We run a public robotics institute whose laboratories teach dexterous robot hands by demonstration. We are tendering for an exoskeleton data glove for the left hand, with a holder for a hand controller and its own radio and battery.

1. Quantity: 200 sets a year. Price aim: EUR 2,400 a set, with no separate tooling charge.
2. Report the position of all five fingertips, relative to the back of the hand, to within 10 mm and 120 times a second.
3. Leave the wearer free to open the hand, grasp, pinch the thumb against each finger, and close a fist. No fingertip may carry more than 0.5 N of the device's weight.
4. Let each fingertip feel separately when the robot's touches something.
5. Fit medium hands: 85 mm across the palm; fingertips 46 mm round (little finger), 50 mm (other fingers) and 59 mm (thumb); forearms 220 to 260 mm round.
6. Carry our VR controllers on the back of the hand: 190 g, with a grip 36 mm across. They go in and out without tools. The release must bear a 30 N thumb push, and the holder a sideways knock of 50 N.
7. Worn mass without the controller: 400 g at most.
8. Run for 2.7 hours (three sessions of 54 minutes) on one charge at 0 to 40 °C, using 1.9 W on average. The glove is supplied at 5 V. It recharges overnight from USB-C.
9. Send data over 2.4 GHz Wi-Fi. Radio and battery need RED and UN 38.3 approval.
10. Cloth worn on the skin must come off for washing. Our technicians must reach the electronics with a screwdriver.
11. Wearing parts and fasteners must be catalogue sizes, so that we can tender for spares.
12. We expect a general small-series manufacturer, with machining, sheet metal, moulding, casting, printing, sewing and electronics assembly in house or at regular suppliers.

---

## What a fingertip tolerates

Two needs pull against each other: 10 mm of position error asks for a stiff, exact chain, while 0.5 N at the fingertip and 400 g in all ask for a light one.

I work with these loads:
- 50 N sideways on the controller holder, and 30 N on its release.
- 5 N at the middle of a finger chain when a link is leaned on its stop, and 2 N across it. These two are my own assumptions for handling.

## Getting past the knuckles

| Choice | Option | At the brief's limits | Result |
|---|---|---|---|
| Linkage | Pivots beside the knuckles | Gloved fingers lie 20 to 23 mm apart and are 20 to 24 mm wide | No room |
| | Chains arching from the hand's back to the fingertips | Need not line up with the knuckles | Chosen |
| Touch | Five geared motors, about 20 g each | 372 + 100 = 472 g | Over 400 g |
| | Five coin vibrators, 0.6 g each | 3 g | Chosen |
| Battery | On the hand | About 92 g more, beside a 190 g controller | Rejected |
| | On the forearm | One thin lead | Chosen |

A fingertip has three coordinates and a pitch, so each finger chain gets four pivots: spread, base, arch and tip. The thumb also rolls across the palm and gets five. That makes 4 × 4 + 5 = 21 measured axes.

## Links that fold one way only

A finger's long link is 91 mm from pivot to pivot and its curved link 67 mm. Between the arch stops, the tip pivot can lie 44 to 157 mm from the base pivot. The stretched end stops 13° before the two links line up, so the chain cannot go over centre and fold the wrong way.

The four seats stand 5° apart on an arc of 272 mm radius. At pivot height this gives a pitch of 24.7 mm, and a fork with its cap takes 15.5 mm of it.

No axis has a motor; the wearer supplies the force. With estimated masses of 9, 8 and 3 g at 45, 124 and 170 mm, a level chain weighs (405 + 992 + 510) / 170 = 11 g at the fingertip, or 0.11 N.

## Play, angle error and the 21 pivots

Plain nylon bores would need clearance for heat and damp. With 0.05 mm over supports 5.8 mm apart, the fingertip moves 0.05 × 170 / 5.8 = 1.5 mm for a single pivot. I use two ball bearings in each pivot instead.

All 15 bending pivots share one set of hardware: two MF63ZZ bearings, a 3 mm pin pressed into the tongue, and a magnet on the pin's head. The encoder board's face is 2.5 mm from the magnet, and the chip stands in that gap. The six upright and roll pivots use MF74ZZ bearings and a 4 mm shoulder screw. The pins are 303 stainless, which is non-magnetic and draws little of the magnet's field.

With 1° of error in each encoder at full reach:
- Finger: √((3.0 + 1.4 + 0.2)² + 3.2²) = 5.6 mm.
- Thumb: √((2.7 + 1.1 + 0.2)² + 2.9²) + 3.1 = 8.0 mm.

Even on a single 400 kHz bus, 21 readings of about 45 bits take 2.4 ms of the 8.3 ms available.

A link leaned on its stop with 5 N loads the tooth with 5 × 91 / 5.65 = 81 N, or 13 MPa on 6 mm². At 10 N each bearing takes about 80 N, which is roughly its limit. That is only twice my assumed 5 N, so the point stays open: the forces of real handling must be measured, and if they come near 10 N, the base pivots need larger bearings.

## A controller on a leaning post

The cup stands on a hollow post screwed to the lid of the electronics box. The 50 N knock acts 30 mm above the start of the hollow. Square to the lean, the section modulus is about 280 mm³, so bending gives 50 × 30 / 280 = 5 MPa. The two M2 screws at the foot carry 50 × 35.5 / 8.7 = 204 N together.

A sprung rocker holds the grip. With the grip in place the spring gives 8.2 × 3.2 = 26 N, which becomes 26 × 8 / 17.3 = 12 N at the nose. The paddle opens fully at about 16 N; beyond that its toe rests on the holder.

## No moulds for 17 nylon shapes

At an assumed EUR 4,000 a mould, 17 shapes cost EUR 68,000, or EUR 340 a set in the first year. That is 14% of the price aim, so the nylon pieces are printed.

| Pieces | Material | Process | What it asks of the shape |
|---|---|---|---|
| Plate, links, swivels, roll block, saddles, caps, covers, module case | PA12 | Powder printing | Bearing seats left small and reamed; 0.25 mm between pieces |
| Lid, holder, rocker, button | Resin | Resin printing, gloss lacquer | Seats for bonded brass inserts where machine screws go |
| Pins, spacers | Stainless 303 | Turning; pins also ground | Round shapes from bar |
| Cup liner, mouth collar | EPDM | Pressing in simple moulds | No undercuts |
| Cuffs, straps, pad | Hook-and-loop tape, foam | Laser cutting | Flat blanks |
| Thimbles | Stretch knit | Heat-setting | Three fingertip sizes |
| Boards | FR4 | Reflow | Keyed sockets on the main board |

Bearings, screws, magnets, the rocker's spring, vibrators, knit glove, cell, connectors and Wi-Fi module are bought.

## Wires that twist instead of bending

Each digit has a 1.5 mm harness of six cores, running from encoder to encoder. It leaves the caps of the base and arch pivots along the axis, in a loop of 5 mm radius, so movement twists it. At the tip pivot only the vibrator's two cores go on, in the same way. Between pivots it lies in an open duct under a taped cover. A flanged sleeve at the box keeps a pull off the plug. The four fingers' spread encoders hang on a separate harness of four cores.

A cell of 1.4 Ah would hold 3.7 × 1.4 = 5.2 Wh. At 1.9 W that lasts 2.7 h, with no reserve. If age leaves 80% and 0 °C leaves 80% of that, as I assume, the cell must start with 1.4 / (0.8 × 0.8) = 2.2 Ah. So I use a cell of 2.2 Ah. It is 13 mm thick instead of 8, which makes the module 5 mm taller and about 17 g heavier. Charging at 0.3 A takes 2.2 / 0.3 = 7.3 h, plus the final taper.

## Building and opening it

1. Press in the bearings, slide each tongue into its fork, and press in the pin.
2. Bond the magnets, screw on the caps with their tested harness, and close the ducts.
3. Screw the chains to the plate, fit the magnets and caps of the pivots that this closes, fit the main board, then close the lid and the ledge cover.
4. Strap the plate on to the glove's pad, build the module, plug in, and store the 21 zeros in a jig.

With its three straps open, the plate lifts off the glove. The screws of the lid and the ledge cover are then reached from below.

A bonded thimble could not be washed, and would hide its vibrator. So the cuff alone holds each thimble to its saddle: with the cuff opened and drawn out of its tunnel, the thimble comes off.

## Check against the brief

| Need | Verdict |
|---|---|
| 200 a year, EUR 2,400 | Not costed: pieces, bought parts and labour must be added up before we tender. Served by printing in place of moulds and by shared pivot hardware |
| 10 mm | To be tested; 5.6 mm (finger) and 8.0 mm (thumb) from the encoders alone |
| 120 Hz | To be tested over Wi-Fi; the bus has time to spare |
| Open hand, grasp, pinch | To be tested on hands |
| Fist | Missed: the curved links meet the middle knuckles at an estimated 70 to 95% of a fist. Longer links would stand higher, but lengthen the levers of the spread, base and arch errors. The finger links must grow all the same, by a length to be found on closed fists; 20% more would bring the 5.6 mm to at most 5.6 × 1.2 = 6.7 mm. The model that follows still lacks the longer links and the narrower glove asked for below, and must not be released without them |
| 0.5 N at a fingertip | To be tested; about 0.11 N of weight |
| Touch at each fingertip | Met: one vibrator each, switched separately |
| Hand and forearm sizes | Met for fingertips (three thimble sizes, 46, 50 and 59 mm round inside) and forearm (strap from 200 to 290 mm, for 220 to 260 mm). Missed at the palm: the knit glove is about 94 mm wide inside, loose on 85 mm, so a narrower one must be bought that stretches to fit. Its size is to be found on hands; the finger stalls and the pad's fit follow from it. To be tested: the straps must hold the plate still |
| 190 g controller, no tools | To be tested for grip when shaken |
| 30 N push, 50 N knock | To be tested; the post is lightly stressed, but the cup's wall and the rocker are not worked out, and must be before release |
| 400 g | To be weighed. The estimated pieces add up to about 372 g, which is the design figure. Finger links 20% longer would add at most 4 × 0.2 × (9 + 8) = 14 g, which makes 386 g |
| 2.7 h, 1.9 W, 0 to 40 °C | To be tested: aged and at 0 °C, the cell keeps 2.2 × 0.8 × 0.8 = 1.4 Ah, which lasts 3.7 × 1.4 / 1.9 = 2.7 h, if both of my 80% hold and the 1.9 W includes the converters' losses. If not, a larger cell is needed |
| 5 V, USB-C overnight | Met: 5 V converter; about 8 h |
| 2.4 GHz Wi-Fi, RED, UN 38.3 | Radio and antenna are fitted; RED to be tested on the finished set, UN 38.3 on the battery |
| Washing | Met: glove, pad, wrist band, straps, thimbles and cuffs all come off. Only the cuff holds a thimble to its saddle, so any slip has to be tested against the 10 mm |
| Screwdriver access | Met for the boards, and for the vibrators, which lie bare once the thimbles are off |
| Catalogue sizes | Missed in part: the bearings, most screws and the rocker's spring are catalogue sizes, and the straps and wrist band take stock tape widths of 16, 25 and 38 mm. But the pivot pins, the six shoulder screws, the pad, cuffs and thimbles, and the cup's rubber pieces are made to drawing. The cuffs must stay 8 mm wide to pass the saddle's 9 mm tunnel, so they are cut down from wider stock tape. A question to the institute: may the rest be tendered from drawings? |

One more weak spot: with several thumb pivots at their stops at once, beyond a thumb's own reach, its long link can touch the cup. The thumb's stops must be set closer, or the cup moved, until the link clears it.

design.py (build123d, millimetres) builds the pieces and their assembly, and ends with product, the parts list, where each made piece names the folder of its shop programs. Its other words: bodies: what moves as one, the first standing still; joins: how the copies of a body hold; joints: a tree, each at 0 in the pose drawn; stops: copies that meet at the end of a range; followers: pushed along until they touch; springs: their two ends; cables: drawn only; order: each copy with the way it comes from, and how far; show: about six seconds of the product at work; stands: false if it is held, hung or bolted down; mounted: what a wall, door or bench holds; carries: the load of its use; yearly: how many are made in a year; spec: the ratings, loads, sizes and flows of such a product; drives: what moves each axis; tools: tool points with their payload. Part 1 of 3:

FILE: design.py
"""Exoskeleton data glove for the left hand, with its controller holder and its wireless forearm module.

Five free linkages run from a plate on the back of the hand to the fingertips. Each of their 21 pivots turns in
two ball bearings and carries a magnet, which an encoder board under the pivot's cap reads.
"""
import math
from functools import cache
from itertools import accumulate, pairwise
from typing import NamedTuple

from build123d import *


# ---- Pivots. Z is the axis and points to the encoder, X leads out of the fork, Y points to the finger.
HEAD_R = 7
FAR, SLOT_FAR, SLOT_NEAR, NEAR = -5.8, -3.3, 0, 3.5  # faces of the fork's two cheeks
MID = (SLOT_FAR + SLOT_NEAR) / 2
PLAY = 0.25  # under a foot, and between printed pieces
SLOT_R, SLOT_BACK = 7.4, 8.2
TONGUE_R, TONGUE_T, SHOULDER = 6.8, 2.6, 8.5
HUB_D, HUB_H = 4.4, 0.25  # a hub on each side of a tongue meets only the bearing's inner ring
STOP_R, STOP_HALF = 4.2, 18  # a tooth in the fork runs in a notch of the tongue
LEAD_IN = 0.3
EDGE = 0.5
FORK_BEARING, SEAT_BEARING = (3, 6, 7.2), (4, 7, 8.2)  # MF63ZZ and MF74ZZ, shielded: bore, outside, flange
BEARING_W, FLANGE_W, RING_T, RACE = 2.5, 0.6, 0.55, 0.3
BEARING_TOP = SLOT_NEAR + BEARING_W
PRESS, SLIDE = 0.04, 0.01  # seats are reamed under size; pins slide in the inner rings, so that no force goes through the balls
PIN_PRESS = 0.1  # so that the tongue still grips its pin when it is warm and damp
PIN_HOLE_D = FORK_BEARING[0] - SLIDE - PIN_PRESS
PIN_HEAD, PIN_HEAD_H, PIN_COLLAR, PIN_COLLAR_H = 2, 0.8, 0.7, 0.2  # head and collar are so much wider than the shank
PIVOT_PIN_L, PIN_GROOVE_D, PIN_GROOVE_W = BEARING_TOP - FAR, 2.7, 0.6  # the nylon settles into the groove
PIN_PILOT, PIN_THREAD, PIN_PITCH, PIN_THREAD_L = 6.5, 3, 0.5, 6.5  # a swivel pin reaches 13 into its foot, and is screwed in
SWIVEL_SHANK_L, RELIEF_D, RELIEF_W = PIVOT_PIN_L + PLAY + PIN_PILOT, 2.3, 1.3
KEY_AF, KEY_DEPTH, KEY_DRILL, KEY_DRILL_DEPTH = 2, 2, 2.05, 6  # its hexagon socket, under the magnet
FOOT_BORE_L, FOOT_TAP_L, FOOT_HOLE_L = PIN_PILOT + 0.5, PIN_PILOT + PIN_THREAD_L + 1, PIN_PILOT + PIN_THREAD_L + 2
SPACER_BORE, SPACER_D, SHIM_D = 4.1, 5, 6  # the pin clamps inner rings, spacer and shim to the foot
END_ROOM = 0.3  # under the flange of a swivel's second bearing, which the spacer alone places
MAGNET_D, MAGNET_H, MAGNET_SINK, MAGNET_SEAT_D = 4, 1, 0.4, 4.1
MAGNET_Z = BEARING_TOP + PIN_HEAD_H - MAGNET_SINK
RECESS_D, SPIGOT_D, SPIGOT_H = 11.8, 11.4, 0.8  # centre the cap on the bearings
SPIGOT_RIBS, SPIGOT_RIB_HALF = 6, 7  # crush ribs, which take up the spigot's play
ENCODER_D, ENCODER_FLAT, ENCODER_T, ENCODER_BACK = 9.4, 4, 0.8, 7.2
SOLDER_ROOM_D, SOLDER_ROOM_H = 7, 0.5  # over the encoder's wire pads
CAP_TOP, CAP_TAIL, CAP_TAIL_HALF = 8.5, 12, 3.6
CAP_SCREW_X, CAP_SCREW_Z, CAP_SCREW, CAP_PILOT = -8.8, 5.6, (1.6, 6), (1.25, 4.8)
HARNESS_D, KNUCKLE_LEAD_D, PAIR_D, CORE_D, LEAD_D = 1.5, 1.2, 0.9, 0.7, 2.6
CABLE_WAY, CAP_LUG, CAP_LUG_H, LOOP_R = 1.8, 4.2, 1.2, 5  # the lug's mouth flares to the radius of the loop that leaves it
BARREL_R, FOOT_R, FOOT_H = 7.5, 5.3, 2.5
EAR_R, EAR_ANGLE, EAR_HALF, LUG_ANGLE = 10, 75, 12, 22
SWIVEL_BACK, SWIVEL_RISE, SWIVEL_L = 11.5, 11.5, 15  # the base pivot, from the spread axis, its seat and the swivel's back

# ---- Links: (straight, radius, angle, straight) from pivot to pivot
LINK_W, FORK_L = 8, 18
LONG_COURSE, LONG_DEPTH = (20, 24, 38, 59), 10
CURVED_COURSE, CURVED_DEPTH = (37, 16, 85, 23), 10.5
THUMB_LONG_COURSE, THUMB_COURSE = (20, 24, 33, 57), (29, 14, 42, 17)
DUCT_W, DUCT_FLOOR, DUCT_START, DUCT_END = 3, -1, 11.5, 14  # the harness lies loose in the link, free to twist
POCKET_W, POCKET_FLOOR = 5, -2.2  # under the cover, the duct widens to save weight
COVER_T, COVER_START, COVER_END, BELLY = 1, 21, 21, 2.3

# ---- Ranges, from straight; bending towards the palm is positive. The stops lie beyond a raised finger and a closed fist.
# Each arch stops 13 degrees or more before its two links come into line, so that no chain goes over centre.
BASE_RANGE, ARCH_RANGE, TIP_RANGE, SPREAD = (-85, 50), (-32, 108), (-85, 105), 30
THUMB_BASE_RANGE, THUMB_ARCH_RANGE, THUMB_SPREAD, THUMB_ROLL = (-70, 20), (-12, 110), 55, 45

# ---- Fingertips, in the frame of the tip pivot
THIMBLE_X, THIMBLE_R, THIMBLE_T = 20.5, 8, 1.2
LITTLE_FLAT, FINGER_FLAT, THUMB_FLAT = 1.5, 3.5, 8  # as worn, on fingertips 46, 50 and 59 round
THIMBLE_TIP, THIMBLE_MOUTH = -11, 13.5
SADDLE_X, SADDLE_W, SADDLE_FRONT, SADDLE_H = 9.3, 12, -7.5, 4.6
CUFF_W, CUFF_T, CUFF_Y, CUFF_X, CUFF_LAP = 8, 0.8, 7.6, 11, 75  # the hook-and-loop end runs so many degrees up the side
VIBRATOR_D, VIBRATOR_H, VIBRATOR_X, VIBRATOR_Y = 8, 2.1, 10.3, -2

# ---- Hand plate and box
WALL = 1.6
ARCH_Y, ARCH_Z, UNDER_R, FLOOR_T = -2.5, -52, 127, 1.6  # the plate is arched about this line
SEAT_X, SEAT_Z, SEAT_R, SEAT_STEP = -33.2, 92.2, 272, 5  # the seats stand on a flat arch, so that the fingers curl side by side
LEDGE, LEDGE_T, LEDGE_DROP, LEDGE_ROUND = (-49, -19, -50, 45), 2, 0.6, 5  # x0, x1, y0, y1; its top lies just under the seats
HATCH_T, HATCH_RIM, HATCH_LAND, HATCH_BACK = 1.2, 1.2, 1, -19.5  # a cover closes the ledge from below
SILL_W, SILL_T = 3, 1.2  # a sill along the floor's front edge roofs the cover's recess
HATCH_SCREW_X, HATCH_SCREW_ANGLE, HATCH_BOSS_H = -41.5, 10, 3.2
BOX_FOOT, BOX_TOP, BOX_R = (64, -25, 25.5, -49.5, 36), (98, -22.5, 22.5, -31.5, 31.5), 7  # z, x0, x1, y0, y1
STEP_X, STEP_HALF, STEP_Z = -27.4, 27, 94.2
LID_L, LID_W, LID_BOW, LID_Z, LID_SEAM, LID_SPIGOT = 47, 65.6, 1.2, 102, 0.2, 0.8
LID_T, LID_POCKET = 1.8, (1, 18.5, -22, 8)  # two pockets under the lid, away from the post
LID_KEY_L, LID_KEY_H, POST_KEY = 8, 3, 3  # a key under the lid and a cut corner of the post's spigot: each fits one way only
COLUMNS = [(x, y) for x in (-16.5, 16.5) for y in (-26, 26)]
COLUMN_D, COLUMN_TOP, LID_SCREW_Z = 6.6, 93, 91
MAIN_L, MAIN_W, MAIN_T, MAIN_Z, MAIN_NOTCH = 39, 57, 1.6, 82, 7
MAIN_HOLES = [(x, y) for x in (-16, 16) for y in (-18, 18)]
SOCKETS = {"index": (-7, 22, 0), "middle": (-13.5, 7, 90), "ring": (-13.5, -7, 90), "little": (-7, -22, 180),
           "thumb": (15.5, 7.5, 270), "knuckles": (4, -24.5, 180), "lead": (15.5, -8.5, 270)}  # JST SH on the main board: x, y, turn
SOCKET_H = 4.3
M2, CASE_SCREW, M2_PILOT, M2_CLEAR, BOSS_D = (2, 6), (2, 8), 1.6, 2.4, 5
INSERT_L, INSERT_PLAY = 4, 0.05  # brass inserts, glued in the resin pieces
BAR_D, STRAP_W, STRAP_T = 4.2, 16, 1.2  # all straps and the wrist band have stock tape widths
SIDE_EYE, SIDE_EYE_L = (0.5, -54, 68.5), 29
WEB_EYE, WEB_EYE_HEADING = (-40, 52.8, 70), 116  # at the web of the thumb
THUMB_EYE, THUMB_EYE_HEADING, TAB_T, TAB_ROOT = (38.5, 7.5, 87), 55, 4, 11
GROMMET_AT, GROMMET_HEADING, GROMMET_D, GROMMET_WALL, GROMMET_L = (26, -13, 91.5), -35, 5, 2, 4.5
GROMMET_BARB, FERRULE_D, FERRULE_L = 1.4, 4, 2.5  # the ferrule is crimped on the lead behind the grommet
FERRULE_FLANGE_D, FERRULE_FLANGE_T = 6.2, 0.5  # its flange is wider than the hole in the wall
SLEEVE_D, SLEEVE_L, SLEEVE_THROAT = 2.8, 4, 2.1  # bonded on each harness; it snaps into a notch of the box
SLEEVE_FLANGE_D, SLEEVE_FLANGE_T = 4.5, 1.2  # its flange lies inside the wall, and takes a pull on the harness off the plug
SLEEVE_ROOM_L, SLEEVE_ROOM_HALF = 4.5, SLEEVE_FLANGE_D / 2 + PLAY  # the lid's spigot is cut away over each flange
PAD_X0, PAD_X1, PAD_T, PAD_ANGLE = -49, 20, 2, 36

# ---- Thumb base
ROLL_AT, ROLL_HEADING, ROLL_PITCH, ROLL_MIDDLE = (18, 52.5, 77), 145, 17, 68
ROLL_REACH, ROLL_DROP = 24, 12  # from the spread seat to the roll seat
ARM_L, ARM_ROOT = 27, (-3, 17)  # the arm that carries the roll bearings, and its lower and upper edge at the box

POSE = {"index": (-21.5, -24.5, 46.5, -23.5), "middle": (-0.8, -24, 35, -15), "ring": (6, -31.5, 46.5, -23),
        "little": (17.5, -37, 66.5, -41.5), "thumb": (-6.5, -27.5, 52.5, -13.5)}
ROLL_POSE = -3

# ---- Glove: sections of the hand (x, y0, y1, z0, z1, turn, rise), and of each stall (x, y, z, width, height)
KNIT = 1.2
HAND = [(-73, -35, 35, 50, 58, 2, 0), (-69, -43, 41, 46.5, 63, 2, 0), (-60, -49, 44, 43.5, 69, 1, 0), (-45, -51, 45, 42, 72.2, 0, 0),
        (-24, -51, 45, 41.2, 72.5, 0, 0), (0, -50, 43.5, 41.2, 72.5, 0, 0), (22, -49.5, 36, 41.8, 72.5, -4, 0),
        (35, -49.5, 27.5, 43.8, 75.6, -8, 5), (45, -49, 21, 46, 79.6, -9, 10)]
WRIST_L, HEM_L, HEM = 31, 4, 1
STALLS = [[(-48, 27, 57, 24, 20), (-70, 38.5, 52.5, 25, 22), (-89, 43, 46, 24, 20)],
          [(-52, 5, 58, 22, 20), (-79, 6.5, 53.5, 21, 22), (-101, 7, 47, 20, 20)],
          [(-52, -18, 57, 22, 20), (-76, -18, 53.5, 23, 22), (-97, -19, 48, 22, 20)],
          [(-42, -38, 56, 20, 17), (-64, -42.5, 53, 21, 20), (-85, -45.5, 47, 20, 19)],
          [(14, 20, 56, 28, 22), (-7, 46, 48, 28, 24), (-32, 66, 34, 23, 21)]]
SEAM_H, SEAM_HALF, SEAM_ANGLE = 0.5, 4, 58  # a seam along each side of a stall's back
BAND_W, BAND_T, BAND_START = 25, 2, -2

# ---- Controller holder. The cup's X is its axis, from the mouth outward; the rocker's Z points away from that axis.
CUP_AT, CUP_HEADING, CUP_PITCH, CUP_WALL = (15.5, 59, 137.5), 28.3, 2, 1.4
CUP_PROFILE, CUP_SLANT = [(4, 22.5), (-17, 22.4), (-33, 21), (-46, 18.3), (-55.5, 13.8), (-60.5, 7), (-61.7, 0)], -4
MOUTH_X = 1
LINER_RIM, LINER_T = -37, 1  # a rubber liner cushions the butt of the grip
COLLAR_X, COLLAR_L, RIBS, RIB_W, RIB_BORE = -11, 9, 9, 3, 35.4  # a ribbed rubber collar in the mouth centres a grip 36 across
POST_L, POST_W, POST_Y, POST_LEAN, POST_TOP, POST_SINK, POST_FLARE = 20, 13, 21, 21, 132, 1, 2.2
POST_FOOT = 0.8  # the flare ends in a blunt edge
POST_WALL, POST_FLOOR, POST_HOLLOW_R = 2, 107.5, 3.5  # the post is hollow, and opens into the cup with round corners
POST_PAD_T, POST_PAD_ANGLE, POST_PAD_HALF = LINER_T, 230, 55  # round the post the cup's wall is thicker, flush with the liner
POST_SCREWS, POST_SCREW_Z = [(-5, POST_Y), (5, POST_Y)], 98.4
ROCKER_TURN, ROCKER_X, ROCKER_Z, ROCKER_TRAVEL, ROCKER_W = 55, -12, 27.6, 12, 8.6
PEDESTAL_Z, BOSS_Y, AXLE_D, AXLE_L, ROCKER_BORE = 24, 10.5, 2, 18, 2.2
HOLDER_SCREW, HOLDER_WASHER = (2.5, 6), (2.7, 6, 0.5)  # ISO 4762 and ISO 7089, tightened to 0.1 N m; the washers hold the axle down
PADDLE_L, PADDLE_W, PADDLE_AT, PADDLE_TILT = 19, 15, (18, 2.4), 3
SPRING_X, SPRING_SINK, SPRING_D, SPRING_WIRE, SPRING_FITTED, SPRING_FREE, SPRING_COILS = 8, 2.2, 6, 0.8, 7.4, 10, 3.5  # 8.2 N/mm
NOSE_X, NOSE_Z, BUMPER_D, BUMPER_H = -17.3, -8.8, 6, 2  # presses on a grip 36 across with 12 N

# ---- Forearm module, from the middle of its top face
MODULE_AT, MODULE_TURN = (141.5, -24.5, 144.5), (-8.6, -22.8, -14.6)
MODULE_L, MODULE_W, MODULE_H, MODULE_UNDERCUT, MODULE_R, SHELL, MODULE_FLOOR = 66, 51, 25, 6.8, 3.5, 1.5, 2
HUMP_X0, HUMP_X1, HUMP_W, HUMP_H = -19.5, 10, 22, 7
TROUGH_W, TROUGH_FLOOR_W, TROUGH_DEPTH = 28.5, 13, 7.2
PLUG_Z, PLUG_D, SOCKET_L, PLUG_L, BOOT_L = -1, 10.5, 5.5, 30, 30
SOCKET_THREAD, SOCKET_PITCH, SOCKET_FLATS = 9, 0.6, 8.2  # push-pull size 0B: M9 x 0.6 with two flats
SOCKET_BODY, SOCKET_WALL, SOCKET_FLANGE_D, SOCKET_FLANGE_T = 11, 2.5, 12, 2  # fitted from inside
NUT_D, NUT_T = 11, 5.3
LAMPS, STATUS_LAMP, LAMP_D = [(14.3, 5.2 * (k - 1.5)) for k in range(4)], (2, 21), 2.4
BUTTON_X, BUTTON_D, BUTTON_H = 22, 6.5, 2
BUTTON_TRAVEL, BUTTON_PLAY = 0.2, 0.5  # the switch's stroke, and the room over the button's flange
SWITCH_L, SWITCH_W, SWITCH_H, SWITCH_TOP = 4.2, 3.2, 1.9, 2.5
RADIO_X0, RADIO_X1, RADIO_Y0, RADIO_Y1, RADIO_T, RADIO_Z = -17.3, 24.9, -22.7, 23.6, 1, -8.8
RADIO_HOLES = [(-14, 20.3), (12.5, -19.8), (12.5, 20.3)]  # the screws' heads lie beside the cell
RADIO_SOCKETS = {"cell": (-14, -17.6, 270), "glove": (0, 1, 90)}  # the cell's plug is reached beside the trough
RADIO_AT, ANTENNA_JACK = (-1.5, -13.6), (3, -19.7, 3)  # the radio, and its coaxial jack above the board
ANTENNA_L, ANTENNA_W, ANTENNA_T, ANTENNA_Z, COAX_D = 28, 5, 0.2, -4.6, 0.8  # a film antenna on the rear wall
FLOOR_SCREWS = [(x, y) for x in (-28.5, 21) for y in (-21, 21)]
USB_X, USB_W, USB_H, USB_RECESS = -5.3, 9.5, 3.8, 0.6  # USB-C
CELL_L, CELL_W, CELL_H, CELL_X = 50, 34, 13, -3  # 133448 with its protection board
ARM_STRAP_W, ARM_STRAP_X, ARM_EYE_X, ARM_EYE_L, ARM_BAR_D, ARM_BAR = 38, -3.5, -2.8, 48, 4, (31, -23.7)
ARM_R, ARM_HALF, ARM_AT, ARM_TAIL = 27, 14.5, (4, -52), (-45, -42)
PULL_TAB, PULL_TAB_T = [(-20, 0), (20, 0), (20.5, 7), (16, 19), (6, 21), (-14, 16), (-20.5, 4)], 1.5
STITCH_D, STITCH_INSET, STITCHES = 1.1, 2.4, 26


# ---------------------------------------------------------------- shared geometry
def polar(r, angle):
    return r * math.cos(math.radians(angle)), r * math.sin(math.radians(angle))


def spot(place, x=0, y=0, z=0):
    return (place * Pos(x, y, z)).position


def way(place, x=0, y=0, z=0):
    return (spot(place, x, y, z) - place.position).normalized()


def legs_of(course):
    """A link's centre line as legs of (length, turn)."""
    first, radius, angle, last = course
    return [(first, 0), (radius * math.radians(angle), angle), (last, 0)]


def length_of(legs):
    return sum(length for length, _ in legs)


def station(legs, s=math.inf):
    """The place on a centre line at the distance s, heading along it."""
    x = y = heading = 0
    for length, turn in legs:
        run = min(s, length)
        bend = turn * run / length
        dx, dy = polar(2 * run / math.radians(bend) * math.sin(math.radians(bend / 2)) if bend else run, heading + bend / 2)
        x, y, heading, s = x + dx, y + dy, heading + bend, s - run
    return Pos(x, y) * Rot(Z=heading)


def wrapped(*circles):
    """Start and legs of a tape that runs round circles (x, y, r): to the left for r > 0; r = 0 at its ends."""
    legs, headings = [], []
    for (x0, y0, r0), (x1, y1, r1) in pairwise(circles):
        gap = math.hypot(x1 - x0, y1 - y0)
        headings.append(math.degrees(math.atan2(y1 - y0, x1 - x0) - math.asin((r1 - r0) / gap)))
        if r0:
            turn = (headings[-1] - headings[-2]) % math.copysign(360, r0)
            legs.append((r0 * math.radians(turn), turn))
        legs.append((math.sqrt(gap**2 - (r1 - r0) ** 2), 0))
    return Pos(*circles[0][:2]) * Rot(Z=headings[0]), legs


def ribbon(legs, left, right, start=0, end=None):
    """The face between two offsets of a centre line."""
    end = end or length_of(legs)
    breaks = [start, *(s for s in accumulate(length for length, _ in legs) if start + 0.01 < s < end - 0.01), end]
    with BuildSketch() as face:
        with BuildLine():
            for a, b in pairwise(breaks):
                for side in (left, right):
                    p, m, q = (spot(station(legs, s), 0, side) for s in (a, (a + b) / 2, b))
                    if (m - (p + q) / 2).length > 0.001:
                        ThreePointArc(p, m, q)
                    else:
                        Line(p, q)
            for s in (start, end):
                Line(spot(station(legs, s), 0, left), spot(station(legs, s), 0, right))
        make_face()
    return face.sketch


def outline(points, radius=0):
    with BuildSketch() as face:
        with BuildLine():
            Polyline(*points, close=True)
        make_face()
        if radius:
            fillet(face.vertices(), radius)
    return face.sketch


def panel(z, x0, x1, y0, y1, radius=0):
    return Pos(Z=z) * outline([(x0, y0), (x1, y0), (x1, y1), (x0, y1)], radius)


def discs(z, d, places=((0, 0),)):
    with BuildSketch() as face:
        with Locations(*places):
            Circle(d / 2)
    return Pos(Z=z) * face.sketch


def sector(r0, r1, a0, a1):
    with BuildSketch() as face:
        with BuildLine():
            for r in (r0, r1):
                CenterArc((0, 0), r, a0, a1 - a0)
            for a in (a0, a1):
                Line(polar(r0, a), polar(r1, a))
        make_face()
    return face.sketch


def teardrop(radius, back, half):
    """A round head with a tail that ends square, 2 * half high, at -back."""
    touch = 180 - math.degrees(math.atan2(half, back) + math.acos(radius / math.hypot(back, half)))
    with BuildSketch() as face:
        with BuildLine():
            CenterArc((0, 0), radius, -touch, 2 * touch)
            Polyline(polar(radius, touch), (-back, half), (-back, -half), polar(radius, -touch))
        make_face()
    return face.sketch


def turned(*profile):
    """A solid of revolution about Z from its (r, z) outline."""
    with BuildPart() as part:
        revolve(Plane.XZ * outline(profile), Axis.Z)
    return part.part


def ring(bore, d, height):
    return turned((bore / 2, 0), (d / 2, 0), (d / 2, height), (bore / 2, height))


def pilot(d, depth):
    """A blind hole from z = 0 down, in which a screw forms its thread."""
    r = d / 2
    return turned((0, 0), (r + LEAD_IN, 0), (r, -LEAD_IN), (r, -depth), (0, -depth - 0.6 * r))


def insert_seat(size, above=0):
    """The seat of a threaded insert from z = 0 down, with room for the screw's tip under it."""
    r, tip = (size + 1 + INSERT_PLAY) / 2, size / 2 + 0.2
    return turned((0, above), (r, above), (r, -INSERT_L), (tip, -INSERT_L), (tip, -INSERT_L - 0.8), (0, -INSERT_L - 0.8))


def rims(part, *levels):
    """The edges that lie flat at these heights."""
    return [e for e in part.edges() if any(all(abs((e @ t).Z - z) < 0.001 for t in (0, 0.3, 1)) for z in levels)]


# ---------------------------------------------------------------- pivots and links
def flange_seats(bearing):
    """The heights of the faces under the far and the near bearing's flange."""
    return FAR + FLANGE_W, BEARING_TOP - FLANGE_W - (END_ROOM if bearing == SEAT_BEARING else 0)


@cache
def bearing_bores(bearing):
    """Seats of both bearings and their flanges, the cap's recess and its screw hole."""
    r, flange = (bearing[1] - PRESS) / 2, bearing[2] / 2 + 0.2
    low, high = flange_seats(bearing)
    with BuildPart() as tool:
        add(turned((0, FAR), (flange, FAR), (flange, low), (r + LEAD_IN, low), (r, low + LEAD_IN), (r, high - LEAD_IN),
                   (r + LEAD_IN, high), (flange, high), (flange, BEARING_TOP), (RECESS_D / 2, BEARING_TOP),
                   (RECESS_D / 2, NEAR), (0, NEAR)))
        add(Pos(CAP_SCREW_X, 0, NEAR) * pilot(*CAP_PILOT))
    return tool.part


def fork_slot(floor):
    """The room for a tongue, down to Y = floor behind it, less the stop tooth."""
    with BuildSketch() as face:
        Circle(SLOT_R)
        add(outline([(-SLOT_BACK, -HEAD_R - 1), (SLOT_R, -HEAD_R - 1), (SLOT_R, floor), (-SLOT_BACK, floor)]))
        add(sector(STOP_R + 0.3, 2 * SLOT_BACK, 180 - STOP_HALF, 180 + STOP_HALF), mode=Mode.SUBTRACT)
    return Pos(Z=SLOT_FAR) * face.sketch


def tongue(depth, limits):
    """A disc on a neck, with two hubs, the notch that limits its turn and the hole in which the pin is pressed."""
    low, high, r = MID - TONGUE_T / 2 - HUB_H, MID + TONGUE_T / 2 + HUB_H, PIN_HOLE_D / 2
    with BuildPart() as part:
        with BuildSketch(Plane.XY.offset(MID)):
            Circle(TONGUE_R)
            Rectangle(SHOULDER + 1, depth, align=(Align.MIN, Align.CENTER))
            add(sector(STOP_R, SLOT_R, 180 - limits[1] - STOP_HALF, 180 - limits[0] + STOP_HALF), mode=Mode.SUBTRACT)
        extrude(amount=TONGUE_T / 2, both=True)
        extrude(discs(low, HUB_D), high - low)
        add(turned((0, low), (r, low), (r, high - LEAD_IN), (r + LEAD_IN, high), (0, high)), mode=Mode.SUBTRACT)
    return part.part


def link(course, depth, limits):
    """A tongue, a bent beam with a duct for the harness, and a fork."""
    legs = legs_of(course)
    length, head, step = length_of(legs), station(legs), NEAR - LINK_W
    with BuildSketch() as side:
        add(ribbon(legs, depth / 2, -depth / 2, SHOULDER))
        add(head * teardrop(HEAD_R, CAP_TAIL, depth / 2))
    with BuildPart() as cheek:
        extrude(Pos(Z=FAR) * side.sketch, -FAR)
        fillet(rims(cheek, FAR), EDGE)
        ramp = outline([(-FORK_L, FAR), (2 * HEAD_R, FAR), (2 * HEAD_R, 0), (-FORK_L + FAR, 0)])
        extrude(head * (Plane.XZ * ramp), 2 * depth, both=True, mode=Mode.INTERSECT)
    with BuildPart() as part:
        extrude(Pos(Z=step) * side.sketch, LINK_W)
        fillet(rims(part, step, NEAR), EDGE)
        add(cheek.part)
        add(tongue(depth - 2 * EDGE, limits))
        extrude(head * fork_slot(HEAD_R + 1), SLOT_NEAR - SLOT_FAR, mode=Mode.SUBTRACT)
        add(head * bearing_bores(FORK_BEARING), mode=Mode.SUBTRACT)
        extrude(Pos(Z=DUCT_FLOOR) * ribbon(legs, DUCT_W / 2, -DUCT_W / 2, DUCT_START, length - DUCT_END), LINK_W, mode=Mode.SUBTRACT)
        extrude(Pos(Z=POCKET_FLOOR) * ribbon(legs, POCKET_W / 2, -POCKET_W / 2, COVER_START + 1, length - COVER_END - 1), LINK_W, mode=Mode.SUBTRACT)
        extrude(Pos(Z=NEAR - COVER_T) * ribbon(legs, depth, -depth, COVER_START, length - COVER_END), COVER_T, mode=Mode.SUBTRACT)
    return part.part


def duct_cover(course, depth, belly=0):
    """A strip that closes the duct, with a key that lies in it."""
    legs = legs_of(course)
    start, end, seat = COVER_START + PLAY, length_of(legs) - COVER_END - PLAY, NEAR - COVER_T
    with BuildPart() as part:
        extrude(Pos(Z=seat) * ribbon(legs, depth / 2 + PLAY * bool(belly), -depth / 2, start, end), COVER_T)
        extrude(Pos(Z=seat) * ribbon(legs, POCKET_W / 2 - PLAY, PLAY - POCKET_W / 2, start + 1, end - 1), -0.5)
        if belly:
            with BuildSketch(Plane.XY.offset(NEAR)) as lip:
                add(ribbon(legs, depth / 2 + belly, depth / 2 + PLAY, start, end))
                corners = [spot(station(legs, s), 0, depth / 2 + belly) for s in (start, end)]
                chamfer([lip.vertices().sort_by_distance(c)[0] for c in corners], belly - 0.8)
            extrude(amount=-2.5 * COVER_T)
    return part.part


def make_long_link():
    return link(LONG_COURSE, LONG_DEPTH, BASE_RANGE)


def make_curved_link():
    return link(CURVED_COURSE, CURVED_DEPTH, ARCH_RANGE)


def make_thumb_long_link():
    return link(THUMB_LONG_COURSE, LONG_DEPTH, THUMB_BASE_RANGE)


def make_thumb_link():
    return link(THUMB_COURSE, CURVED_DEPTH, THUMB_ARCH_RANGE)


def make_long_cover():
    return duct_cover(LONG_COURSE, LONG_DEPTH, BELLY)


def make_curved_cover():
    return duct_cover(CURVED_COURSE, CURVED_DEPTH)


def make_thumb_long_cover():
    return duct_cover(THUMB_LONG_COURSE, LONG_DEPTH)


def make_thumb_cover():
    return duct_cover(THUMB_COURSE, CURVED_DEPTH)


# Frames on a seat have z up from it and x along the finger.
IN_SEAT = Pos(Z=FAR) * Rot(X=180)  # the pivot frame of the bearings under a seat
ON_SEAT = Pos(SWIVEL_BACK, -MID, SWIVEL_RISE) * Rot(X=-90)  # the base pivot of the swivel that stands on it
ROLL_SEAT = Pos(ROLL_REACH, 0, -ROLL_DROP) * Rot(Y=-90)  # the thumb arm's seat, from the roll block's


@cache
def foot():
    """The disc that turns on a seat, with two stop ears."""
    with BuildPart() as part:
        with BuildSketch(Plane.XY.offset(PLAY)):
            Circle(FOOT_R)
            for side in (-EAR_ANGLE, EAR_ANGLE):
                add(sector(FOOT_R - 1, EAR_R, side - EAR_HALF, side + EAR_HALF))
        extrude(amount=FOOT_H)
    return part.part


def foot_hole():
    """A reamed hole for the swivel pin's shank, and the core hole of the thread that draws it home."""
    r, core = SEAT_BEARING[0] / 2, (PIN_THREAD - PIN_PITCH) / 2
    return Pos(Z=PLAY) * turned((0, 0), (r + LEAD_IN, 0), (r, LEAD_IN), (r, FOOT_BORE_L), (core, FOOT_BORE_L + 0.6 * (r - core)),
                                (core, FOOT_HOLE_L), (0, FOOT_HOLE_L + 0.6 * core))


@cache
def barrel(swing):
    """The housing under a seat, with the two lugs that stop the foot's ears at +-swing."""
    first = EAR_ANGLE + EAR_HALF + swing
    with BuildPart() as part:
        extrude(discs(0, 2 * BARREL_R), FAR - NEAR)
        extrude(Pos(Z=FAR - NEAR) * teardrop(BARREL_R, CAP_TAIL, CAP_TAIL_HALF), NEAR - FAR - LEDGE_T)
        for a in (first, -first - LUG_ANGLE):
            extrude(sector(BARREL_R - 1, EAR_R + 0.3, a, a + LUG_ANGLE), -5)
            extrude(sector(BARREL_R - 0.5, EAR_R + 0.3, a, a + LUG_ANGLE), FOOT_H - 0.2)
    return part.part


def make_swivel():
    """The fork of a base pivot on its foot."""
    back, floor = -SWIVEL_L, SWIVEL_RISE - PLAY - FOOT_H + 1
    with BuildPart() as part:
        with BuildSketch(Plane.XY.offset(FAR)):
            Circle(HEAD_R)
            add(outline([(0, -HEAD_R), (back + 1.5, -HEAD_R), (back, 1.5 - HEAD_R), (back, floor), (-6, floor), (0, HEAD_R - 1)]))
        extrude(amount=NEAR - FAR)
        fillet(rims(part, FAR, NEAR), EDGE)
        add(ON_SEAT.inverse() * foot())
        extrude(fork_slot(0), SLOT_NEAR - SLOT_FAR, mode=Mode.SUBTRACT)
        add(bearing_bores(FORK_BEARING), mode=Mode.SUBTRACT)
        add(ON_SEAT.inverse() * foot_hole(), mode=Mode.SUBTRACT)
    return part.part


def make_roll_block():
    """The thumb's spread bearing housing, on a foot that rolls in the plate's thumb arm."""
    face = ROLL_REACH - PLAY - FOOT_H
    with BuildPart() as part:
        add(barrel(THUMB_SPREAD))
        extrude(Pos(Z=FAR - NEAR) * outline([(0, -BARREL_R), (face, -4), (face, 4), (0, BARREL_R)]), NEAR - FAR - 3)
        extrude(ROLL_SEAT * discs(PLAY, 2 * FOOT_R), ROLL_REACH - HEAD_R - PLAY - 0.2)
        add(ROLL_SEAT * foot())
        add(IN_SEAT * bearing_bores(SEAT_BEARING), mode=Mode.SUBTRACT)
        add(ROLL_SEAT * foot_hole(), mode=Mode.SUBTRACT)
    return part.part


def encoder_outline(more=0):
    with BuildSketch() as face:
        Circle(ENCODER_D / 2 + more)
        add(panel(0, -ENCODER_D, -ENCODER_FLAT - more, -ENCODER_D, ENCODER_D), mode=Mode.SUBTRACT)
    return face.sketch


def make_encoder_board():
    with BuildPart() as part:
        extrude(encoder_outline(), ENCODER_T)
    return part.part


def cap():
    """Holds an encoder board over the magnet. A cable comes in over the tail and down a slot to the board's pads."""
    screw, crest = [(CAP_SCREW_X, 0)], RECESS_D / 2 + PRESS
    with BuildPart() as part:
        with BuildSketch(Plane.XY.offset(NEAR)) as face:
            add(teardrop(HEAD_R - 0.2, CAP_TAIL, CAP_TAIL_HALF))
            fillet(face.vertices().group_by(Axis.X)[0], 1.5)
        extrude(amount=CAP_TOP - NEAR)
        chamfer(rims(part, CAP_TOP), EDGE - 0.1)
        add(turned((0, NEAR), (crest, NEAR), (crest, NEAR - SPIGOT_H / 2), (SPIGOT_D / 2 - LEAD_IN / 2, NEAR - SPIGOT_H), (0, NEAR - SPIGOT_H)))
        with BuildSketch(Plane.XY.offset(NEAR)):
            with PolarLocations(0, SPIGOT_RIBS):
                add(sector(SPIGOT_D / 2, HEAD_R, SPIGOT_RIB_HALF - 180 / SPIGOT_RIBS, 180 / SPIGOT_RIBS - SPIGOT_RIB_HALF))
        extrude(amount=-SPIGOT_H, mode=Mode.SUBTRACT)
        extrude(Pos(Z=ENCODER_BACK) * encoder_outline(0.15), -ENCODER_BACK, mode=Mode.SUBTRACT)
        extrude(discs(ENCODER_BACK, SOLDER_ROOM_D), SOLDER_ROOM_H, mode=Mode.SUBTRACT)
        extrude(panel(ENCODER_BACK, -6.2, -1.7, -CABLE_WAY / 2, CABLE_WAY / 2), CAP_TOP, mode=Mode.SUBTRACT)
        extrude(discs(NEAR, CAP_SCREW[0] + 0.3, screw), CAP_TOP, mode=Mode.SUBTRACT)
        extrude(discs(CAP_SCREW_Z, 3.6, screw), CAP_TOP, mode=Mode.SUBTRACT)
    return part.part


def make_encoder_cap():
    """The cap under a seat: cables also lie in a slot across it."""
    with BuildPart() as part:
        add(cap())
        extrude(panel(ENCODER_BACK, -CABLE_WAY / 2, CABLE_WAY / 2, -HEAD_R, HEAD_R), CAP_TOP, mode=Mode.SUBTRACT)
    return part.part


def make_guide_cap():
    """The cap of a fork: the next cable leaves along the pivot's axis, through a lug with a flared mouth."""
    with BuildPart() as mouth:
        with BuildSketch(Plane.XZ):
            add(panel(0, 0, CAP_LUG / 2, ENCODER_BACK, CAP_TOP + CAP_LUG_H))
            with Locations((LOOP_R, ENCODER_BACK + SOLDER_ROOM_H)):
                Circle(LOOP_R - CABLE_WAY / 2, mode=Mode.SUBTRACT)
        revolve(axis=Axis.Z)
    with BuildPart() as part:
        add(cap())
        extrude(panel(CAP_TOP, -1.7, CAP_LUG / 2 + 0.4, -CAP_LUG / 2 - 0.2, CAP_LUG / 2 + 0.2, 0.6), CAP_LUG_H)
        add(mouth.part, mode=Mode.SUBTRACT)
    return part.part


def pin_head(bore):
    """The head bears on the inner ring only, and centres the magnet."""
    collar, head, seat = (bore + PIN_COLLAR) / 2, (bore + PIN_HEAD) / 2, PIN_HEAD_H - MAGNET_SINK
    return [((bore - SLIDE) / 2, 0), (collar, 0), (collar, PIN_COLLAR_H), (head, PIN_COLLAR_H), (head, PIN_HEAD_H),
            (MAGNET_SEAT_D / 2, PIN_HEAD_H), (MAGNET_SEAT_D / 2, seat), (0, seat)]


def make_pivot_pin():
    """Slides through both bearings, and is pressed in the tongue."""
    r, end, groove = (FORK_BEARING[0] - SLIDE) / 2, -PIVOT_PIN_L, PIN_GROOVE_D / 2
    low, high = (end - PIN_GROOVE_W) / 2, (end + PIN_GROOVE_W) / 2
    return turned((0, end), (r - LEAD_IN, end), (r, end + LEAD_IN), (r, low), (groove, low), (groove, high), (r, high), *pin_head(FORK_BEARING[0]))


def make_swivel_pin():
    """A shoulder screw with a hexagon socket."""
    r, thread, step = (SEAT_BEARING[0] - SLIDE) / 2, PIN_THREAD / 2, -SWIVEL_SHANK_L
    end, seat = step - PIN_THREAD_L, PIN_HEAD_H - MAGNET_SINK
    with BuildPart() as part:
        add(turned((0, end), (RELIEF_D / 2, end), (thread, end + thread - RELIEF_D / 2), (thread, step - RELIEF_W), (RELIEF_D / 2, step - RELIEF_W),
                   (RELIEF_D / 2, step), (r - LEAD_IN, step), (r, step + LEAD_IN), *pin_head(SEAT_BEARING[0])))
        add(Pos(Z=seat) * turned((0, 0), (KEY_DRILL / 2, 0), (KEY_DRILL / 2, -KEY_DRILL_DEPTH), (0, -KEY_DRILL_DEPTH - 0.3 * KEY_DRILL)), mode=Mode.SUBTRACT)
        with BuildSketch(Plane.XY.offset(seat)):
            RegularPolygon(KEY_AF / 2, 6, major_radius=False)
        extrude(amount=-KEY_DEPTH, mode=Mode.SUBTRACT)
    return part.part


def make_spacer():
    return ring(SPACER_BORE, SPACER_D, SLOT_NEAR - SLOT_FAR)


def make_shim():
    return ring(SPACER_BORE, SHIM_D, PLAY)


def raceway(r):
    return [(r, BEARING_W / 2 - RACE), (r - RACE, BEARING_W / 2), (r, BEARING_W / 2 + RACE)]


def outer_ring(bore, d, flange):
    r, step, lip, sunk = d / 2, BEARING_W - FLANGE_W, bore / 2 + RING_T + 0.05, 0.2
    return turned((lip, sunk), (r - 0.4, sunk), (r - 0.4, 0), (r, 0), (r, step), (flange / 2, step), (flange / 2, BEARING_W), (r - 0.4, BEARING_W),
                  (r - 0.4, BEARING_W - sunk), (lip, BEARING_W - sunk), *reversed(raceway(lip)))


def inner_ring(bore):
    r = bore / 2 + RING_T
    return turned((bore / 2, 0), (r, 0), *raceway(r), (r, BEARING_W), (bore / 2, BEARING_W))


def make_outer_ring():
    return outer_ring(*FORK_BEARING)


def make_inner_ring():
    return inner_ring(FORK_BEARING[0])


def make_seat_outer_ring():
    return outer_ring(*SEAT_BEARING)


def make_seat_inner_ring():
    return inner_ring(SEAT_BEARING[0])


def make_magnet():
    with BuildPart() as part:
        extrude(discs(0, MAGNET_D), MAGNET_H)
    return part.part


def pan_screw(d, length, forming=False):
    """ISO 7045, or a thread-forming screw for plastics, with its point."""
    r, head, high = d / 2, 0.95 * d if forming else d, 0.8 * d
    tip, point = (0.2 * r, 0.8 * d) if forming else (0.75 * r, 0.25 * r)
    with BuildPart() as part:
        add(turned((0, -length), (tip, -length), (r, point - length), (r, 0), (head, 0), (head, 0.55 * high),
                   (0.68 * head, high), (0, high)))
        for turn in (0, 90):
            extrude(Rot(Z=turn) * panel(high, -r, r, -0.12 * d, 0.12 * d), -high / 2, mode=Mode.SUBTRACT)
    return part.part


def make_cap_screw():
    return pan_screw(*CAP_SCREW, forming=True)


def make_board_screw():
    return pan_screw(*M2, forming=True)


def make_case_screw():
    return pan_screw(*CASE_SCREW, forming=True)


def make_lid_screw():
    return pan_screw(*M2)


def insert(size):
    return turned((size / 2, 0), (size / 2 + 0.5, 0), (size / 2 + 0.5, -INSERT_L), (size / 2, -INSERT_L))


def make_lid_insert():
    return insert(M2[0])


def make_holder_insert():
    return insert(HOLDER_SCREW[0])


def make_holder_screw():
    """ISO 4762."""
    d, length = HOLDER_SCREW
    with BuildPart() as part:
        add(turned((0, -length), (d / 2 - 0.3, -length), (d / 2, 0.3 - length), (d / 2, 0), (0.9 * d, 0), (0.9 * d, d - 0.2),
                   (0.9 * d - 0.2, d), (0, d)))
        with BuildSketch(Plane.XY.offset(d)):
            RegularPolygon(1, 6, major_radius=False)
        extrude(amount=-0.55 * d, mode=Mode.SUBTRACT)
    return part.part


# ---------------------------------------------------------------- fingertips
ON_TIP = Plane(origin=(THIMBLE_X, 0, MID), x_dir=(0, 0, 1), z_dir=(0, -1, 0)).location  # Z to the fingertip, Y to the nail


def fingertip(flat, less=0, past=0):
    with BuildPart() as part:
        with BuildSketch(Plane.XY.offset(-THIMBLE_MOUTH - past)):
            SlotCenterToCenter(flat, 2 * (THIMBLE_R - less))
        extrude(amount=THIMBLE_MOUTH + past - THIMBLE_TIP - less)
        fillet(rims(part, -THIMBLE_TIP - less), THIMBLE_R - less - 0.5)
    return part.part


def thimble(flat):
    with BuildPart() as part:
        add(fingertip(flat))
        add(fingertip(flat, THIMBLE_T, 1), mode=Mode.SUBTRACT)
    return part.part


def make_thimble():
    return thimble(FINGER_FLAT)


def make_little_thimble():
    return thimble(LITTLE_FLAT)


def make_thumb_thimble():
    return thimble(THUMB_FLAT)


def make_saddle():
    """Lies on the nail: a tongue, a pocket for the vibrator and a tunnel for the cuff."""
    along_x = Pos(Z=MID) * Rot(Y=90)
    with BuildPart() as part:
        extrude(along_x * panel(SADDLE_X, -SADDLE_W / 2, SADDLE_W / 2, SADDLE_FRONT, THIMBLE_MOUTH, 1.5), SADDLE_H)
        chamfer(part.faces().sort_by(Axis.X)[0].edges(), EDGE)
        add(tongue(7, TIP_RANGE))
        add(ON_TIP * fingertip(THUMB_FLAT, past=1), mode=Mode.SUBTRACT)
        extrude(along_x * discs(VIBRATOR_X, VIBRATOR_D + 0.4, [(0, VIBRATOR_Y)]), SADDLE_H, mode=Mode.SUBTRACT)
        extrude(along_x * panel(VIBRATOR_X, -SADDLE_W, 0, VIBRATOR_Y - 1, VIBRATOR_Y + 1), SADDLE_H, mode=Mode.SUBTRACT)
        extrude(panel(0, CUFF_X - CUFF_T / 2, CUFF_X + 0.8, CUFF_Y - CUFF_W / 2 - 0.5, CUFF_Y + CUFF_W / 2 + 0.5), SADDLE_W, both=True,
                mode=Mode.SUBTRACT)
    return part.part


def make_vibrator():
    with BuildPart() as part:
        extrude(discs(0, VIBRATOR_D), VIBRATOR_H)
    return part.part


# ---------------------------------------------------------------- tapes: (start, legs), width, thickness
def tape(path, width, thickness):
    with BuildPart() as part:
        extrude(Pos(Z=-width / 2) * ribbon(path[1], thickness / 2, -thickness / 2), width)
    return part.part


def cuff_path(flat):
    """Through the saddle and round the thimble; it laps under the fingertip and up one side."""
    half, r, top = flat / 2, THIMBLE_R + CUFF_T / 2, THIMBLE_X - CUFF_X
    lap, corner = (CUFF_T + 0.1) / 2, SADDLE_W / 2 - 1.2
    start, legs = wrapped((-half - 0.1, -r, 0), (half, 0, r), (corner, top - 2.5, 2.5), (-corner, top - 2.5, 2.5), (-half, -lap, r + lap),
                          (half, -r - 2 * lap, 0))
    return start, [*legs, ((r + 2 * lap) * math.radians(CUFF_LAP), CUFF_LAP)]


def side_strap_path():
    """Across the hand: from its tail over the eye's bar and under the palm, where it lies on the web strap."""
    _, y, z = SIDE_EYE
    low = PALM_Z - 1.5 * STRAP_T
    return wrapped((y - 1, z - 17, 0), (y, z, -(BAR_D + STRAP_T) / 2), (y + 16.6, low + 15, 15), (ARCH_Y - 8, low, 0))


def web_strap_path():
    """From its tail over the eye's bar, down between forefinger and thumb, and aslant under the palm."""
    z, low = WEB_EYE[2], PALM_Z - STRAP_T / 2
    return wrapped((1.5, z - 15, 0), (0, z, (BAR_D + STRAP_T) / 2), (-17.5, low + 15, -15), (-94, low, 0))


def thumb_strap_path():
    """From the eye's bar round the root of the thumb."""
    low = PALM_Z - STRAP_T / 2
    return wrapped((15.5, THUMB_EYE[2] - 5.5, 0), (0, THUMB_EYE[2], (BAR_D + STRAP_T) / 2), (14, low + 19, -19), (-18, low, 0))


def wrist_band_path():
    """Round the wrist from its middle; it stands off on the near side, where the lead passes under it."""
    _, y0, y1, z0, z1, *_ = HAND[-1]
    r = (z1 - z0 + BAND_T) / 2
    half, lap = (y1 - y0 + BAND_T) / 2 - r, BAND_T + 0.1
    return wrapped((-half, -r, 0), (half, 0, r), (-half - 6, 5.5, r - 4), (-half - 5.5, -4, r + lap - 4), (half, -r - lap, 0))


def arm_strap_path():
    """In the module's Y and Z: round the far bar, under the arm, through the near eye and back. The far end runs back under
    the arm and holds by hook and loop, which sets the girth between 200 and 290."""
    (y, z), (middle, low), r, over = ARM_BAR, ARM_AT, (ARM_BAR_D + STRAP_T) / 2, ARM_R + STRAP_T + 0.1
    return wrapped((middle - ARM_HALF, low - over, 0), (middle + ARM_HALF, low, over), (y, z, r), (middle + ARM_HALF, low, -ARM_R),
                   (middle - ARM_HALF, low, -ARM_R), (-y, z, r), (*ARM_TAIL, 0))


PALM_Z = min(row[3] for row in HAND)
CUFF, LITTLE_CUFF, THUMB_CUFF = ((cuff_path(flat), CUFF_W, CUFF_T) for flat in (FINGER_FLAT, LITTLE_FLAT, THUMB_FLAT))
SIDE_STRAP = (side_strap_path(), STRAP_W, STRAP_T)
WEB_STRAP = (web_strap_path(), STRAP_W, STRAP_T)
THUMB_STRAP = (thumb_strap_path(), STRAP_W, STRAP_T)
WRIST_BAND = (wrist_band_path(), BAND_W, BAND_T)
ARM_STRAP = (arm_strap_path(), ARM_STRAP_W, STRAP_T)
PAD = ((Rot(Z=90 - PAD_ANGLE / 2) * Pos(UNDER_R - PAD_T / 2, 0) * Rot(Z=90), [((UNDER_R - PAD_T / 2) * math.radians(PAD_ANGLE), PAD_ANGLE)]),
       PAD_X1 - PAD_X0, PAD_T)


def make_cuff():
    return tape(*CUFF)


def make_little_cuff():
    return tape(*LITTLE_CUFF)


def make_thumb_cuff():
    return tape(*THUMB_CUFF)


def make_side_strap():
    return tape(*SIDE_STRAP)


def make_web_strap():
    return tape(*WEB_STRAP)


def make_thumb_strap():
    return tape(*THUMB_STRAP)


def make_wrist_band():
    return tape(*WRIST_BAND)


def make_arm_strap():
    return tape(*ARM_STRAP)


def make_pad():
    return tape(*PAD)


def stitch_holes():
    seam = outline(PULL_TAB, 3).face().outer_wire().offset_2d(-STITCH_INSET)
    return [tuple(seam @ (k / STITCHES))[:2] for k in range(STITCHES)]


def make_pull_tab():
    with BuildPart() as part:
        extrude(outline(PULL_TAB, 3), PULL_TAB_T)
        extrude(discs(0, STITCH_D, stitch_holes()), PULL_TAB_T, mode=Mode.SUBTRACT)
    return part.part


# ---------------------------------------------------------------- glove, plate and holder
ACROSS = Plane.YZ.location  # a sketch across the hand: X is y, Y is z


def hand_section(row):
    x, y0, y1, z0, z1, turn, rise = row
    return Pos(x, (y0 + y1) / 2, (z0 + z1) / 2) * Rot(Z=turn) * Rot(Y=-rise) * ACROSS

def oval(width, height, full=2.3):
    """An ellipse, or a fuller curve, in four quarters."""
    quarter = [Vector(u, v) * (u**full + v**full) ** (-1 / full) / 2 for u, v in (polar(1, a) for a in range(0, 91, 15))]
    step = math.pi / 24
    with BuildSketch() as face:
        with BuildLine():
            for w, h in ((width, height), (-width, height), (-width, -height), (width, -height)):
                add(Edge.make_spline([Vector(p.X * w, p.Y * h) for p in quarter], [Vector(0, h * step), Vector(-w * step, 0)],
                                     parameters=list(range(7)), scale=False))
        make_face()
    return face.sketch


def seamed(width, height):
    """A stall's section, with the beads of its two seams."""
    def at(angle, more=0):
        u, v = polar(0.5, angle)
        return u * (width + 2 * more), v * (height + 2 * more)

    near, far = 90 - SEAM_ANGLE, 90 + SEAM_ANGLE
    with BuildSketch() as face:
        with BuildLine():
            for a, b in ((near + SEAM_HALF, far - SEAM_HALF), (far + SEAM_HALF, 360 + near - SEAM_HALF)):
                Spline(*[at(a + (b - a) * k / 10) for k in range(11)])
                ThreePointArc(at(b), at(b + SEAM_HALF, SEAM_H), at(b + 2 * SEAM_HALF))
        make_face()
    return face.sketch


def stall_planes(stall, past=0):
    points = [Vector(row[:3]) for row in stall]
    heading = (points[-1] - points[-2]).normalized()
    points[-1] += heading * past
    return [Plane(p, x_dir=Vector(0, 0, 1).cross(heading), z_dir=heading) for p in points]


def hand(less=0):
    """The glove's skin; with less, the room inside it, open at the wrist and the fingers."""
    rows = [(HAND[0][0] + less, *HAND[0][1:]), *HAND[1:]]
    sections = [hand_section(r) * oval(r[2] - r[1] - 2 * less, r[4] - r[3] - 2 * less) for r in rows]
    with BuildPart() as part:
        loft(sections)
        extrude(sections[-1], WRIST_L + less, dir=way(hand_section(HAND[-1]), z=1))
        for stall in STALLS:
            sizes = [(row[3] - 2 * less, row[4] - 2 * less) for row in stall]
            loft([plane * (oval(*size, 2) if less else seamed(*size)) for plane, size in zip(stall_planes(stall, less), sizes)])
    return part.part


def make_glove():
    _, y0, y1, z0, z1, *_ = HAND[-1]
    with BuildPart() as hem:
        loft([Pos(Z=WRIST_L + z) * oval(y1 - y0 + 2 * more, z1 - z0 + 2 * more) for z, more in ((-HEM_L, -0.3), (-HEM_L / 2, HEM), (0.5, -0.3))])
    with BuildPart() as part:
        add(hand())
        add(hand_section(HAND[-1]) * hem.part)
        add(hand(KNIT), mode=Mode.SUBTRACT)
    return part.part


def arched(radius, z=ARCH_Z):
    """All that lies within this radius of the plate's arch."""
    with BuildPart() as part:
        extrude(ACROSS * discs(0, 2 * radius, [(ARCH_Y, z)]), 80, both=True)
    return part.part


def box_body(less=0):
    with BuildPart() as part:
        loft([panel(z, x0 + less, x1 - less, y0 + less, y1 - less, BOX_R - less) for z, x0, x1, y0, y1 in (BOX_FOOT, BOX_TOP)])
    return part.part


def ledge_plan(less, back):
    x0, _, y0, y1 = LEDGE
    return panel(BOX_FOOT[0] - 4, x0 + less, back, y0 + less, y1 - less, BOX_R - less)


def ledge_body(less=0, back=LEDGE[1] + 3, roof=0):
    with BuildPart() as part:
        extrude(ledge_plan(less, back), BOX_TOP[0])
        add(arched(SEAT_R - LEDGE_DROP - roof, SEAT_Z - SEAT_R), mode=Mode.INTERSECT)
        fillet(part.faces().sort_by(Axis.Z)[-1].edges(), LEDGE_ROUND - 1.5 * less)
    return part.part


def eye(length, reach, bar):
    """A round bar along X on two arms that reach back along -Y."""
    with BuildPart() as part:
        extrude(Plane.YZ * discs(0, bar), length / 2, both=True)
        for side in (-1, 1):
            extrude(panel(-bar / 2, side * length / 2 - 1.5, side * length / 2 + 1.5, -reach, bar / 2, 1), bar)
    return part.part


FINGERS = ["index", "middle", "ring", "little"]
SEAT = {name: Pos(SEAT_X, ARCH_Y, SEAT_Z - SEAT_R) * Rot(Z=180) * Rot(X=SEAT_STEP * (1.5 - k)) * Pos(Z=SEAT_R) for k, name in enumerate(FINGERS)}
THUMB_ARM = Pos(ROLL_AT) * Rot(Z=ROLL_HEADING) * Rot(Y=ROLL_PITCH)  # X along the roll axis, Y towards the box
ARM_SEAT = THUMB_ARM * Rot(X=ROLL_MIDDLE) * Rot(Y=-90)
THUMB_EYE_PLACE = Pos(THUMB_EYE) * Rot(Z=THUMB_EYE_HEADING - 90)
HATCH_SCREWS = [Pos(HATCH_SCREW_X, ARCH_Y, ARCH_Z) * Rot(X=k * HATCH_SCREW_ANGLE) * Pos(Z=UNDER_R + HATCH_BOSS_H) * Rot(X=180) for k in (-1, 0, 1)]
GROMMET = Pos(GROMMET_AT) * Rot(Z=GROMMET_HEADING) * Rot(Y=90)
FERRULE = GROMMET * Pos(Z=-GROMMET_WALL - GROMMET_BARB - FERRULE_L)
NOTCH_Z = BOX_TOP[0] - 2.2
NOTCHES = {"index": Pos(-11, 30.8, NOTCH_Z) * Rot(Z=115), "middle": Pos(-21.8, 18.5, NOTCH_Z) * Rot(Z=180),
           "ring": Pos(-21.8, -19.5, NOTCH_Z) * Rot(Z=200), "little": Pos(-11, -30.8, NOTCH_Z) * Rot(Z=245),
           "thumb": Pos(4, 30, NOTCH_Z) * Rot(Z=105)}  # where the harnesses leave the box


def hatch(less):
    """The ledge cover's plate; without play, its recess."""
    with BuildPart() as part:
        extrude(ledge_plan(HATCH_RIM + less, HATCH_BACK - less), BOX_TOP[0])
        add(arched(UNDER_R + HATCH_T), mode=Mode.INTERSECT)
    return part.part


def make_ledge_cover():
    with BuildPart() as part:
        add(hatch(PLAY))
        extrude(discs(0, COLUMN_D + 2 * PLAY, COLUMNS), COLUMN_TOP, mode=Mode.SUBTRACT)  # clears the columns of the lid's screws
        for place in HATCH_SCREWS:
            extrude(place * discs(0, BOSS_D + 1.4), HATCH_BOSS_H)
            extrude(place * discs(0, M2_CLEAR), HATCH_BOSS_H, mode=Mode.SUBTRACT)
            extrude(place * discs(HATCH_T, 4.4), HATCH_BOSS_H, mode=Mode.SUBTRACT)
        add(arched(UNDER_R), mode=Mode.SUBTRACT)
    return part.part
